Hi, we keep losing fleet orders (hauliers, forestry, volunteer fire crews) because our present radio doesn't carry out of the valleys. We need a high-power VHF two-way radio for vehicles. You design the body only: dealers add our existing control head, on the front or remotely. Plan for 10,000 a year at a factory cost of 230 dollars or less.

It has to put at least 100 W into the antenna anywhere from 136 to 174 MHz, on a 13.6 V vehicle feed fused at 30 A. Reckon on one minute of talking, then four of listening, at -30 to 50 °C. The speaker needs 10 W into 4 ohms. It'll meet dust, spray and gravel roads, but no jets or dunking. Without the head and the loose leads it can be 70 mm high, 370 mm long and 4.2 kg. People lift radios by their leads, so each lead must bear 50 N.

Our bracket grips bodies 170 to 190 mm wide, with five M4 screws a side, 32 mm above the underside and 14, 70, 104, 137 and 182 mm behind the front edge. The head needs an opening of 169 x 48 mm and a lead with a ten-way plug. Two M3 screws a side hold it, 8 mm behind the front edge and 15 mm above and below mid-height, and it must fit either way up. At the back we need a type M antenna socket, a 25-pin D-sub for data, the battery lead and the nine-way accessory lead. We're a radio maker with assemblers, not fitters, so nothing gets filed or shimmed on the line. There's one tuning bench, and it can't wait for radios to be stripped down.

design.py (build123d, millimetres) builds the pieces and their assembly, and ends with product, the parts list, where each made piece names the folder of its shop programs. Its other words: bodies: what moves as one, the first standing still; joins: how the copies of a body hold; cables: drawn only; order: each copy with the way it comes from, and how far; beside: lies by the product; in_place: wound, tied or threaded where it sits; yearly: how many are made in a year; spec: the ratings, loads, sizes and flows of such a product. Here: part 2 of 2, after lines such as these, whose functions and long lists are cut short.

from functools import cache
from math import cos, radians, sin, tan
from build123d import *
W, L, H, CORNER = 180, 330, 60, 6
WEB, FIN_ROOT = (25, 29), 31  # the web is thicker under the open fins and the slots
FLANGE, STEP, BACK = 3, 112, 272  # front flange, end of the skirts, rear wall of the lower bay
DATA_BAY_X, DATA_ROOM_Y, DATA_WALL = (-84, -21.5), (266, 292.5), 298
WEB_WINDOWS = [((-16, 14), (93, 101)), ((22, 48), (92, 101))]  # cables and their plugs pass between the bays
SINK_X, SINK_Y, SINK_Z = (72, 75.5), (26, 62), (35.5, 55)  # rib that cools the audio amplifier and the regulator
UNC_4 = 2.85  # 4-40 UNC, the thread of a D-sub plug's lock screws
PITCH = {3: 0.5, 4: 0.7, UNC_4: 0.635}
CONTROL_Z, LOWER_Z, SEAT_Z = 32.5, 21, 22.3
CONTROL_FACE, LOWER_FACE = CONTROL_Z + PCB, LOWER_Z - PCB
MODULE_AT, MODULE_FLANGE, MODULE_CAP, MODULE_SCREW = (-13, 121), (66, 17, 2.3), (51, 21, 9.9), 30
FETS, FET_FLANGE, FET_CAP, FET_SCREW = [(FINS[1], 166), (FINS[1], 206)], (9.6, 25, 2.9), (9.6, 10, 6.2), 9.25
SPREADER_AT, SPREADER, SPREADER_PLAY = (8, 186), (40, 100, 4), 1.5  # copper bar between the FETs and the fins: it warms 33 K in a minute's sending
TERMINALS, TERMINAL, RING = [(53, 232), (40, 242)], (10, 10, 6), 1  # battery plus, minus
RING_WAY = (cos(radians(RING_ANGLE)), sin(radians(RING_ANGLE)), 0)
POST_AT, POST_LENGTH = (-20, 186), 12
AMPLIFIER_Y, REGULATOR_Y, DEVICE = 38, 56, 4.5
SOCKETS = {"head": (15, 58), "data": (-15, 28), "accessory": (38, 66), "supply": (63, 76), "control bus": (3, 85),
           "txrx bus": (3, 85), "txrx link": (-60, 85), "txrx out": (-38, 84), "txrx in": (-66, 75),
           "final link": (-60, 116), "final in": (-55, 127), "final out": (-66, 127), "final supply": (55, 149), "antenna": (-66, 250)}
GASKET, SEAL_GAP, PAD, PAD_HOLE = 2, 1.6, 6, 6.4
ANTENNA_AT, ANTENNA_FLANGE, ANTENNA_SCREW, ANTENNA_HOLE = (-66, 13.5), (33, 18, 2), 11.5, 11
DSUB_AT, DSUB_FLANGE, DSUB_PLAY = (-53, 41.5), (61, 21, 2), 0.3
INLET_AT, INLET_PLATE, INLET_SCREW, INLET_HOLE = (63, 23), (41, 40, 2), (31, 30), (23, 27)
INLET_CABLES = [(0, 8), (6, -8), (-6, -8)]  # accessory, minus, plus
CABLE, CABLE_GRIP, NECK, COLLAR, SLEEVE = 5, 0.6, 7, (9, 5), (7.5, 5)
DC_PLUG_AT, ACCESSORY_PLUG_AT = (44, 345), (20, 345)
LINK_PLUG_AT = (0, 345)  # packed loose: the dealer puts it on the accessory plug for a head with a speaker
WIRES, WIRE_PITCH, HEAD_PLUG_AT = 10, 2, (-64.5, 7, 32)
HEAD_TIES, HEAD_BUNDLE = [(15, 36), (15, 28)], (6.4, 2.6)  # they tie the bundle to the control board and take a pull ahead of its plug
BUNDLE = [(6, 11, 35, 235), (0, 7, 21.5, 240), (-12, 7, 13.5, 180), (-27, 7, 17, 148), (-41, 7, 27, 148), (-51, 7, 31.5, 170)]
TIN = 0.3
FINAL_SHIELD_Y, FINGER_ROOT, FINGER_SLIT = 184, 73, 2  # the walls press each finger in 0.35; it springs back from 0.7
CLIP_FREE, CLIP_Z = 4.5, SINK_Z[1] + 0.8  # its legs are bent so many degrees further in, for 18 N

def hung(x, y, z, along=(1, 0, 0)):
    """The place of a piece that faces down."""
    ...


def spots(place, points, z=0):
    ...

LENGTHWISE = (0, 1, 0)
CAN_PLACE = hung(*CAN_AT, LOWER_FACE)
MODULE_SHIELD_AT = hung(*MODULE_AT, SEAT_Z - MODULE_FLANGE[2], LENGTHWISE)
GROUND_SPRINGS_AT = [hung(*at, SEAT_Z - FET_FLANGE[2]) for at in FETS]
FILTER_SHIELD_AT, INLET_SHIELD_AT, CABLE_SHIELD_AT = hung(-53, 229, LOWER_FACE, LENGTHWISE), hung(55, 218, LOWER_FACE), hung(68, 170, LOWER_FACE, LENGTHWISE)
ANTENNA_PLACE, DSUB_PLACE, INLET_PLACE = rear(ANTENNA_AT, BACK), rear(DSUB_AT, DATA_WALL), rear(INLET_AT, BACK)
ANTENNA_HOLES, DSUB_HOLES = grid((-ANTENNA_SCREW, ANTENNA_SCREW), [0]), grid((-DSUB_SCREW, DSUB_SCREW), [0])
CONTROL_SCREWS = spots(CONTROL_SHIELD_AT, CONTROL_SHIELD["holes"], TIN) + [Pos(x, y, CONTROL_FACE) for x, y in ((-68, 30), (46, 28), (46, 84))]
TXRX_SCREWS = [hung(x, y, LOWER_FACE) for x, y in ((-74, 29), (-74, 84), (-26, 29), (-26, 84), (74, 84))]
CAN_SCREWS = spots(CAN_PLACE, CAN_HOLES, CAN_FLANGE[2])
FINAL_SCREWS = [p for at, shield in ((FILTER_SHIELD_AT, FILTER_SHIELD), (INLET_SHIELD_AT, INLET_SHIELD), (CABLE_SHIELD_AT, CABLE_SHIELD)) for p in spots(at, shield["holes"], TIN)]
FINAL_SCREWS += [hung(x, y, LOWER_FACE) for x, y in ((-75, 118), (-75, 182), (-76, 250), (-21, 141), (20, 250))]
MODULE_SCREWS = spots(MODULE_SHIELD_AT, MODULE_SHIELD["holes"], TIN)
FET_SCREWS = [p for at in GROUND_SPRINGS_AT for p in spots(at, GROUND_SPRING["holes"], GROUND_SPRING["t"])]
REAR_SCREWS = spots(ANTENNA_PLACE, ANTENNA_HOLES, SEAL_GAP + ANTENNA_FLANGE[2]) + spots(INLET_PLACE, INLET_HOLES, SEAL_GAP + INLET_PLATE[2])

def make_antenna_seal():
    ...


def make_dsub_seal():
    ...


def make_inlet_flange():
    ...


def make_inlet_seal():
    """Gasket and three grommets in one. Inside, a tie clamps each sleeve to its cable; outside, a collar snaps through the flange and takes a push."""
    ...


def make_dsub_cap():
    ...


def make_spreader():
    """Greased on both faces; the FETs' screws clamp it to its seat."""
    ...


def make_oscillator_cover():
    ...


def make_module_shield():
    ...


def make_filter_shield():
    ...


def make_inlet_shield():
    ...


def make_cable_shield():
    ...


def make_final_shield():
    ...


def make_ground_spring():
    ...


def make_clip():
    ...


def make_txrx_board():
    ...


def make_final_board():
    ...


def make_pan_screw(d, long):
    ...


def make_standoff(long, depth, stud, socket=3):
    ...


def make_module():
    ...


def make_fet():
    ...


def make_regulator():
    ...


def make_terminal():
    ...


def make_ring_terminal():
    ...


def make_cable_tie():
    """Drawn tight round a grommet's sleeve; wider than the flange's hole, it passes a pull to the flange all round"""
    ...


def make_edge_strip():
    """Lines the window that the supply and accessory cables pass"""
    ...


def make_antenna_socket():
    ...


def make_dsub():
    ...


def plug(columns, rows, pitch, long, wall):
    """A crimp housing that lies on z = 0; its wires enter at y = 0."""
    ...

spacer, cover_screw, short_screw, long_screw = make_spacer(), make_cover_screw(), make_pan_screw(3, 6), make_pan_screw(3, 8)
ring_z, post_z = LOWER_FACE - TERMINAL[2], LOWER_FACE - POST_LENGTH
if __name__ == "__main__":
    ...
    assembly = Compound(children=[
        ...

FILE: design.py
        Pos(SINK_X[0], REGULATOR_Y, CONTROL_FACE) * make_regulator(),  # Regulator-1

        *[hung((sum(SINK_X) - DEVICE) / 2 + 0.1, y, CLIP_Z, LENGTHWISE) * make_clip() for y in (AMPLIFIER_Y, REGULATOR_Y)],  # Spring clip
        hung(0, 0, LOWER_Z) * make_txrx_board(),  # TX-RX board-1
        CAN_PLACE * make_oscillator_cover(),  # Oscillator cover-1
        hung(0, 0, LOWER_Z) * make_final_board(),  # Final board-1
        hung(*MODULE_AT, SEAT_Z) * make_module(),  # Driver module-1
        MODULE_SHIELD_AT * make_module_shield(),  # Module shield-1
        Pos(*SPREADER_AT, SEAT_Z) * make_spreader(),  # Heat spreader-1
        *[hung(*at, SEAT_Z) * make_fet() for at in FETS],  # Power FET
        *[place * make_ground_spring() for place in GROUND_SPRINGS_AT],  # Ground spring
        FILTER_SHIELD_AT * make_filter_shield(),  # Filter shield-1
        INLET_SHIELD_AT * make_inlet_shield(),  # Inlet shield-1
        CABLE_SHIELD_AT * make_cable_shield(),  # Cable shield-1
        hung(*POST_AT, LOWER_FACE) * make_standoff(POST_LENGTH, 6, 6),  # Shield post-1
        hung(0, FINAL_SHIELD_Y, post_z, LENGTHWISE) * make_final_shield(),  # Final shield-1
        *[hung(*at, LOWER_FACE, RING_WAY) * make_terminal() for at in TERMINALS],  # DC terminal
        *[hung(*at, ring_z, RING_WAY) * make_ring_terminal() for at in TERMINALS],  # Ring terminal
        *[hung(*at, ring_z - RING) * make_pan_screw(4, 6) for at in TERMINALS],  # Terminal screw
        *[place * short_screw for place in CONTROL_SCREWS + TXRX_SCREWS + FINAL_SCREWS],  # Board screw
        hung(*POST_AT, post_z - TIN) * make_pan_screw(3, 5),  # Shield screw-1
        *[place * long_screw for place in CAN_SCREWS + MODULE_SCREWS],  # Device screw
        *[place * make_pan_screw(3, 12) for place in FET_SCREWS],  # FET screw
        *[place * short_screw for place in REAR_SCREWS],  # Rear screw
        ANTENNA_PLACE * Pos(0, 0, SEAL_GAP - GASKET) * make_antenna_seal(),  # Antenna seal-1
        ANTENNA_PLACE * Pos(0, 0, SEAL_GAP) * make_antenna_socket(),  # Antenna socket-1
        DSUB_PLACE * Pos(0, 0, SEAL_GAP - GASKET) * make_dsub_seal(),  # D-sub seal-1
        DSUB_PLACE * Pos(0, 0, SEAL_GAP) * make_dsub(),  # D-sub socket-1
        *[place * make_standoff(5, 4, 6, UNC_4) for place in spots(DSUB_PLACE, DSUB_HOLES, SEAL_GAP + DSUB_FLANGE[2])],  # Jack screw
        DSUB_PLACE * Pos(0, 0, SEAL_GAP + DSUB_FLANGE[2] + 0.5) * make_dsub_cap(),  # D-sub cap-1
        INLET_PLACE * Pos(0, 0, SEAL_GAP - GASKET) * make_inlet_seal(),  # Inlet seal-1
        INLET_PLACE * Pos(0, 0, SEAL_GAP) * make_inlet_flange(),  # Inlet flange-1
        *[place * Rot(0, 0, 180 * (y > 0)) * make_cable_tie() for place, (x, y) in zip(spots(INLET_PLACE, INLET_CABLES, SEAL_GAP - GASKET), INLET_CABLES)],  # Cable tie
        Pos(*(sum(span) / 2 for span in WEB_WINDOWS[1]), WEB[0]) * make_edge_strip(),  # Edge strip-1
        Location(Plane(HEAD_PLUG_AT, (0, 0, 1), (0, -1, 0))) * Pos(0, 0, -1.9) * plug(WIRES, 1, WIRE_PITCH, 6.9, 0.9),  # Head plug-1
        Pos(*DC_PLUG_AT, 0) * plug(2, 2, 6, 24, 1),  # DC plug-1
        Pos(*ACCESSORY_PLUG_AT, 0) * plug(3, 3, 3.7, 20, 1),  # Accessory plug-1
        Pos(*LINK_PLUG_AT, 0) * plug(3, 3, 3.7, 16, 2),  # Speaker link plug-1
    ])


def copies(name, *numbers):
    return [f"{name}-{k}" for k in range(*((1, numbers[0] + 1) if len(numbers) == 1 else (numbers[0], numbers[1] + 1)))]


def made(folder, material, finish, **more):
    return {"folder": folder, "material": material, "finish": finish, **more}


def thread(male, start, end, d=3):
    return {"male": male, "d": d, "pitch": PITCH[d], "from": [0, 0, start], "to": [0, 0, end]}


def put(way, travel, *steps):
    return [{"put": [step] if isinstance(step, str) else step, "from": way, "travel": travel} for step in steps]


def cable(d, finish, *points):
    return {"d": d, "finish": finish, "through": [["radio", at, way] for at, way in points]}

def head_wire(k):
    along, across, depth = (k - (WIRES - 1) / 2) * WIRE_PITCH, (k // 2 - 2) * 1.2, k % 2 * 1.2 - 0.6
    x, y = SOCKETS["head"]
    tied = [((tx + across, ty, CONTROL_FACE + HEAD_BUNDLE[1] / 2 - depth), (0, -1, 0)) for tx, ty in HEAD_TIES]
    bundle = [((bx - across * sin(radians(a)), by + depth, bz + across * cos(radians(a))), (cos(radians(a)), -0.8 * (by > 7), sin(radians(a)))) for bx, by, bz, a in BUNDLE]
    return cable(1.1, ("#b8b8b8", "#707070", "#e0e0e0", "#909090")[k % 4] + " plastic", ((x + along, y - 6, CONTROL_FACE + 3), (0, -1, 0)), *tied, *bundle,
                 ((HEAD_PLUG_AT[0], HEAD_PLUG_AT[1], HEAD_PLUG_AT[2] - along), (-1, 0, 0)))


FORE, AFT, RISE, FALL = (0, -1, 0), (0, 1, 0), (0, 0, 1), (0, 0, -1)


def below(name, depth):
    return (*SOCKETS[name], LOWER_FACE - depth)


def above(name, height):
    return (*SOCKETS[name], CONTROL_FACE + height)

def inlet(k, y):
    return INLET_AT[0] - INLET_CABLES[k][0], y, INLET_AT[1] + INLET_CABLES[k][1]


def battery_lead(k, finish):
    """6 mm2; in the plug it splits onto two contacts"""
    x, y = TERMINALS[2 - k]
    return cable(CABLE, finish, ((x + 10 * RING_WAY[0], y + 10 * RING_WAY[1], LOWER_FACE - TERMINAL[2] + 1.8), RING_WAY), (inlet(k, BACK - 6), AFT), (inlet(k, BACK + 10), AFT),
                 ((DC_PLUG_AT[0] + 6 * k - 9, DC_PLUG_AT[1], 7), AFT))


def supply_wire(side, finish):
    (x, y), (u, v) = SOCKETS["final supply"], SOCKETS["supply"]
    return cable(1.8, finish, ((x + 2 * side, y - 8, LOWER_FACE - 4), FORE), ((51 + side, 120, 11), (-0.5, -0.8, 0)), ((44 + side, 106, 12), FORE), ((44 + side, 96.5, 22), RISE),
                 ((44 + side, 96.5, 34), RISE), ((52, 84 + side, 54), (0.8, -0.6, 0)), ((u - 2 * side, v, CONTROL_FACE + 11), FALL))


CABLES = [head_wire(k) for k in range(WIRES)] + [
    battery_lead(2, "red plastic"), battery_lead(1, "black plastic"), supply_wire(1, "red plastic"), supply_wire(-1, "black plastic"),
    cable(CABLE, "black plastic", ((*ACCESSORY_PLUG_AT, 6.5), FORE), ((45, 332, 9), (0.8, -0.6, 0.2)), (inlet(0, BACK + 10), FORE), (inlet(0, BACK - 6), FORE), ((80, 240, 24), FORE), ((80, 136, 23), FORE),
          ((58, 120, 19), (-1, -0.3, 0)), ((36, 107, 13), FORE), ((35, 96.5, 23), RISE), ((35, 96.5, 36), RISE), ((37, 80, 52), FORE), (above("accessory", 7), FALL)),
    cable(6, "grey plastic", ((DSUB_AT[0], DATA_WALL + SEAL_GAP - 8, DSUB_AT[1]), FORE), ((-61, 262, 43), FORE), ((-61, 235, 43), FORE), ((-68, 112, 50), FORE), ((-68, 98, 50), FORE), ((-30, 48, 50), (0.6, -0.8, 0)), (above("data", 5), FALL)),
    cable(3, "white plastic", (above("control bus", 5), RISE), ((3, 97, 36), FALL), ((3, 97, 18), FALL), (below("txrx bus", 5), RISE)),
    cable(3, "white plastic", (below("txrx link", 5), FALL), ((-60, 100, 10), AFT), (below("final link", 5), RISE)),
    cable(1.8, "grey plastic", (below("txrx out", 2), FALL), ((-53, 101, 11), AFT), ((-53, 118, 11), AFT), (below("final in", 2), RISE)),
    cable(1.8, "grey plastic", (below("txrx in", 2), FALL), ((-65, 90, 10), AFT), ((-66, 118, 10), AFT), (below("final out", 2), RISE)),
    cable(1.5, "tin", ((ANTENNA_AT[0], BACK + SEAL_GAP - 14, ANTENNA_AT[1]), FORE), (below("antenna", 0), RISE))]

PAINT, RUBBER = "#38383a paint", "black rubber"
product = {
    "name": "VHF mobile two-way radio, 110 W body",
    "yearly": 10000,
    "pieces": {
        "Chassis": made("chassis", "aluminium A380", PAINT, inside="aluminium"),  # the whole front recess is masked and bare, its back wall too
        "Top cover": made("top_cover", "galvanised steel DX51D", PAINT),
        "Bottom cover": made("bottom_cover", "galvanised steel DX51D", PAINT),
        "Top seal": made("top_seal", "rubber EPDM", RUBBER),
        "Bottom seal": made("bottom_seal", "rubber EPDM", RUBBER),
        "Front seal": made("front_seal", "rubber EPDM", RUBBER),
        "Antenna seal": made("antenna_seal", "rubber EPDM", RUBBER),
        "D-sub seal": made("dsub_seal", "rubber EPDM", RUBBER),
        "D-sub cap": made("dsub_cap", "rubber EPDM", RUBBER),
        "Inlet seal": made("inlet_seal", "rubber EPDM", RUBBER),
        "Inlet flange": made("inlet_flange", "steel DC01", "zinc steel"),
        "Spacer": made("spacer", "PA6-GF30", "#303030 plastic"),
        "Rating label": made("rating_label", "PET", "#d0d0d0 plastic"),
        "Side label": made("side_label", "PET", "#808080 plastic"),
        "Sealing sheet": made("sealing_sheet", "PET", "black plastic"),
        "Control board": made("control_board", "FR4", "green"),
        "TX-RX board": made("txrx_board", "FR4", "green"),
        "Final board": made("final_board", "FR4", "green"),
        "Heat spreader": made("spreader", "copper", "nickel"),
        "Oscillator cover": made("oscillator_cover", "zinc", "zinc"),
        "Control shield": made("control_shield", "steel DC01", "tin"),
        "Module shield": made("module_shield", "steel DC01", "tin"),
        "Filter shield": made("filter_shield", "steel DC01", "tin"),
        "Inlet shield": made("inlet_shield", "steel DC01", "tin"),
        "Cable shield": made("cable_shield", "steel DC01", "tin"),
        "Final shield": made("final_shield", "steel DC01", "tin", flexible=True),
        "Ground spring": made("ground_spring", "phosphor bronze", "tin", flexible=True),
        "Spring clip": made("clip", "stainless spring steel 301", "stainless steel", flexible=True),
        "Cover screw": {"bought": "countersunk cross-recess screw ISO 7046 M3 x 8, with locking patch", "material": "steel", "finish": "#707070 steel", "threads": [thread(True, -1.65, -8)]},
        "Board screw": {"bought": "ISO7045 M3x6 with locking patch"},
        "Shield screw": {"bought": "ISO7045 M3x5 with locking patch"},
        "Device screw": {"bought": "ISO7045 M3x8 with locking patch"},
        "FET screw": {"bought": "ISO7045 M3x12 with locking patch"},
        "Rear screw": {"bought": "ISO7045 M3x6 with locking patch"},
        "Terminal screw": {"bought": "ISO7045 M4x6 with locking patch"},
        "Shield post": {"bought": "male-female hexagon standoff M3 x 12 + 6, 5.5 across flats, brass, with locking patch", "material": "brass", "finish": "brass", "threads": [thread(True, 0, -6), thread(False, 12, 6)]},
        "Jack screw": {"bought": "sealing D-sub jack screw, 4-40 UNC socket x 5, M3 stud x 6, with locking patch", "material": "brass", "finish": "nickel", "threads": [thread(True, 0, -6), thread(False, 5, 1, UNC_4)]},
        "Driver module": {"bought": "RF power module 135-175 MHz 12.5 V 13 W", "material": "copper", "finish": "black plastic", "grams": 28},
        "Power FET": {"bought": "flanged RF power MOSFET 175 MHz 12.5 V 70 W", "material": "copper", "finish": "white plastic", "grams": 8},
        "Audio amplifier": {"bought": "bridged audio amplifier TDA7375, Multiwatt-15", "material": "copper", "finish": "black plastic", "grams": 6},
        "Regulator": {"bought": "8 V regulator L7808, TO-220", "material": "copper", "finish": "black plastic", "grams": 2},
        "DC terminal": {"bought": "board screw terminal M4, 40 A", "material": "brass", "finish": "tin", "threads": [thread(False, TERMINAL[2], 0, 4)]},
        "Ring terminal": {"bought": "insulated crimp ring terminal M4, 4-6 mm2", "material": "copper, tinned", "finish": "tin"},
        "Cable tie": {"bought": "cable tie 2.5 x 100, nylon, 80 N, as strain relief", "material": "PA66", "finish": "white plastic"},
        "Head tie": {"bought": "cable tie 2.5 x 100, nylon, 80 N, as strain relief", "material": "PA66", "finish": "white plastic"},
        "Edge strip": {"bought": "grommet strip for a 4 mm panel, cut to 65 mm", "material": "rubber EPDM", "finish": RUBBER},
        "Antenna socket": {"bought": "type M (UHF) flange socket, 5/8-24 UNEF, 50 ohm", "material": "brass", "finish": "nickel", "grams": 20},
        "D-sub socket": {"bought": "waterproof 25-pin D-sub socket, flange 61 x 21", "material": "zinc", "finish": "nickel", "grams": 25},
        # Only their wires hold the next three; the battery fuse is in the vehicle's cable, which mates with the DC plug
        "Head plug": {"bought": "10-way crimp plug, 2 mm pitch", "material": "PA6", "finish": "white plastic"},
        "DC plug": {"bought": "4-way DC power plug, 30 A", "material": "PA6", "finish": "white plastic"},
        "Accessory plug": {"bought": "9-way accessory plug", "material": "PA6", "finish": "white plastic"},
        "Speaker link plug": {"bought": "9-way mating plug, pins 3 and 6 linked", "material": "PA6", "finish": "white plastic"},
    },
    "bodies": {"radio": ["Chassis-1"]},
    "joins": [["Front seal-1", "Chassis-1", "glue"], ["Rating label-1", "Chassis-1", "glue"], ["D-sub cap-1", "D-sub socket-1", "press"],
              *[[c, "Top cover-1", "glue"] for c in copies("Side label", 2)],
              ["Inlet seal-1", "Inlet flange-1", "snap"], *[[c, "Inlet seal-1", "tie"] for c in copies("Cable tie", 3)],
              *[[c, "Control board-1", "tie"] for c in copies("Head tie", 2)],
              *[[c, "Chassis-1", "clamp"] for c in copies("Spring clip", 2)],  # each grips the rib and its device together
              *[[c, "Control board-1", "solder"] for c in ("Audio amplifier-1", "Regulator-1")],
              *[[c, "Final board-1", "solder"] for c in ["Driver module-1", *copies("Power FET", 2), *copies("Ground spring", 2), *copies("DC terminal", 2)]]],
    "cables": CABLES,
    "order": [
        {"put": ["Chassis-1"]},
        *put(AFT, 80, ["Antenna seal-1", "D-sub seal-1"], ["Antenna socket-1", "D-sub socket-1"], copies("Rear screw", 2) + copies("Jack screw", 2), "D-sub cap-1"),
        {"group": "final", "steps": [{"put": ["Final board-1"]}, *put(FALL, 10, copies("DC terminal", 2))]},
        *put(FALL, 30, "Heat spreader-1", ["@final"], "TX-RX board-1", ["Driver module-1", *copies("Power FET", 2)],
             ["Module shield-1", "Filter shield-1", "Inlet shield-1", "Cable shield-1", "Oscillator cover-1", *copies("Ground spring", 2)],
             copies("Board screw", 8, 23) + copies("Device screw", 6) + copies("FET screw", 4) + ["Shield post-1"]),
        # The harness follows the board: its leads and their crimped rings are fed in from behind, and clear the board's face
        {"group": "harness", "steps": [{"put": ["Inlet flange-1"]}, *put(FORE, 10, "Inlet seal-1"), {"put": copies("Cable tie", 3), "in_place": "tied"}]},
        *put(AFT, 80, ["@harness"], copies("Rear screw", 3, 6)),
        *put(FALL, 30, copies("Ring terminal", 2), copies("Terminal screw", 2), "Final shield-1", "Shield screw-1"),
        {"group": "control", "steps": [{"put": ["Control board-1"]}, *put(RISE, 10, ["Audio amplifier-1", "Regulator-1"]), {"put": copies("Head tie", 2), "in_place": "tied"}]},
        *put(RISE, 35, ["@control"], "Control shield-1", copies("Board screw", 7), copies("Spring clip", 2)),
        {"put": ["Edge strip-1"], "in_place": "threaded"},  # an open strip, sprung into the window once the plugs are through
        *put(FORE, 20, ["Head plug-1", "Front seal-1"]),
        *put(FALL, 30, "Bottom seal-1", "Bottom cover-1", copies("Spacer", 7, 12), copies("Cover screw", 7, 12)),
        *put(RISE, 45, "Top seal-1", "Top cover-1", copies("Spacer", 6), copies("Cover screw", 6)),
        *put((1, 0, 0), 10, ["Rating label-1", "Side label-2"]), *put((-1, 0, 0), 10, "Side label-1"), *put(RISE, 10, copies("Sealing sheet", 4), "Speaker link plug-1"),
        *put(AFT, 10, ["DC plug-1", "Accessory plug-1"])],
    "beside": [*copies("Sealing sheet", 4), "Speaker link plug-1"],
    "spec": {"volts": 13.6, "watts": 300, "size": [W, None, H], "grams": 3700},  # watts drawn while it transmits, a fifth of the time
}
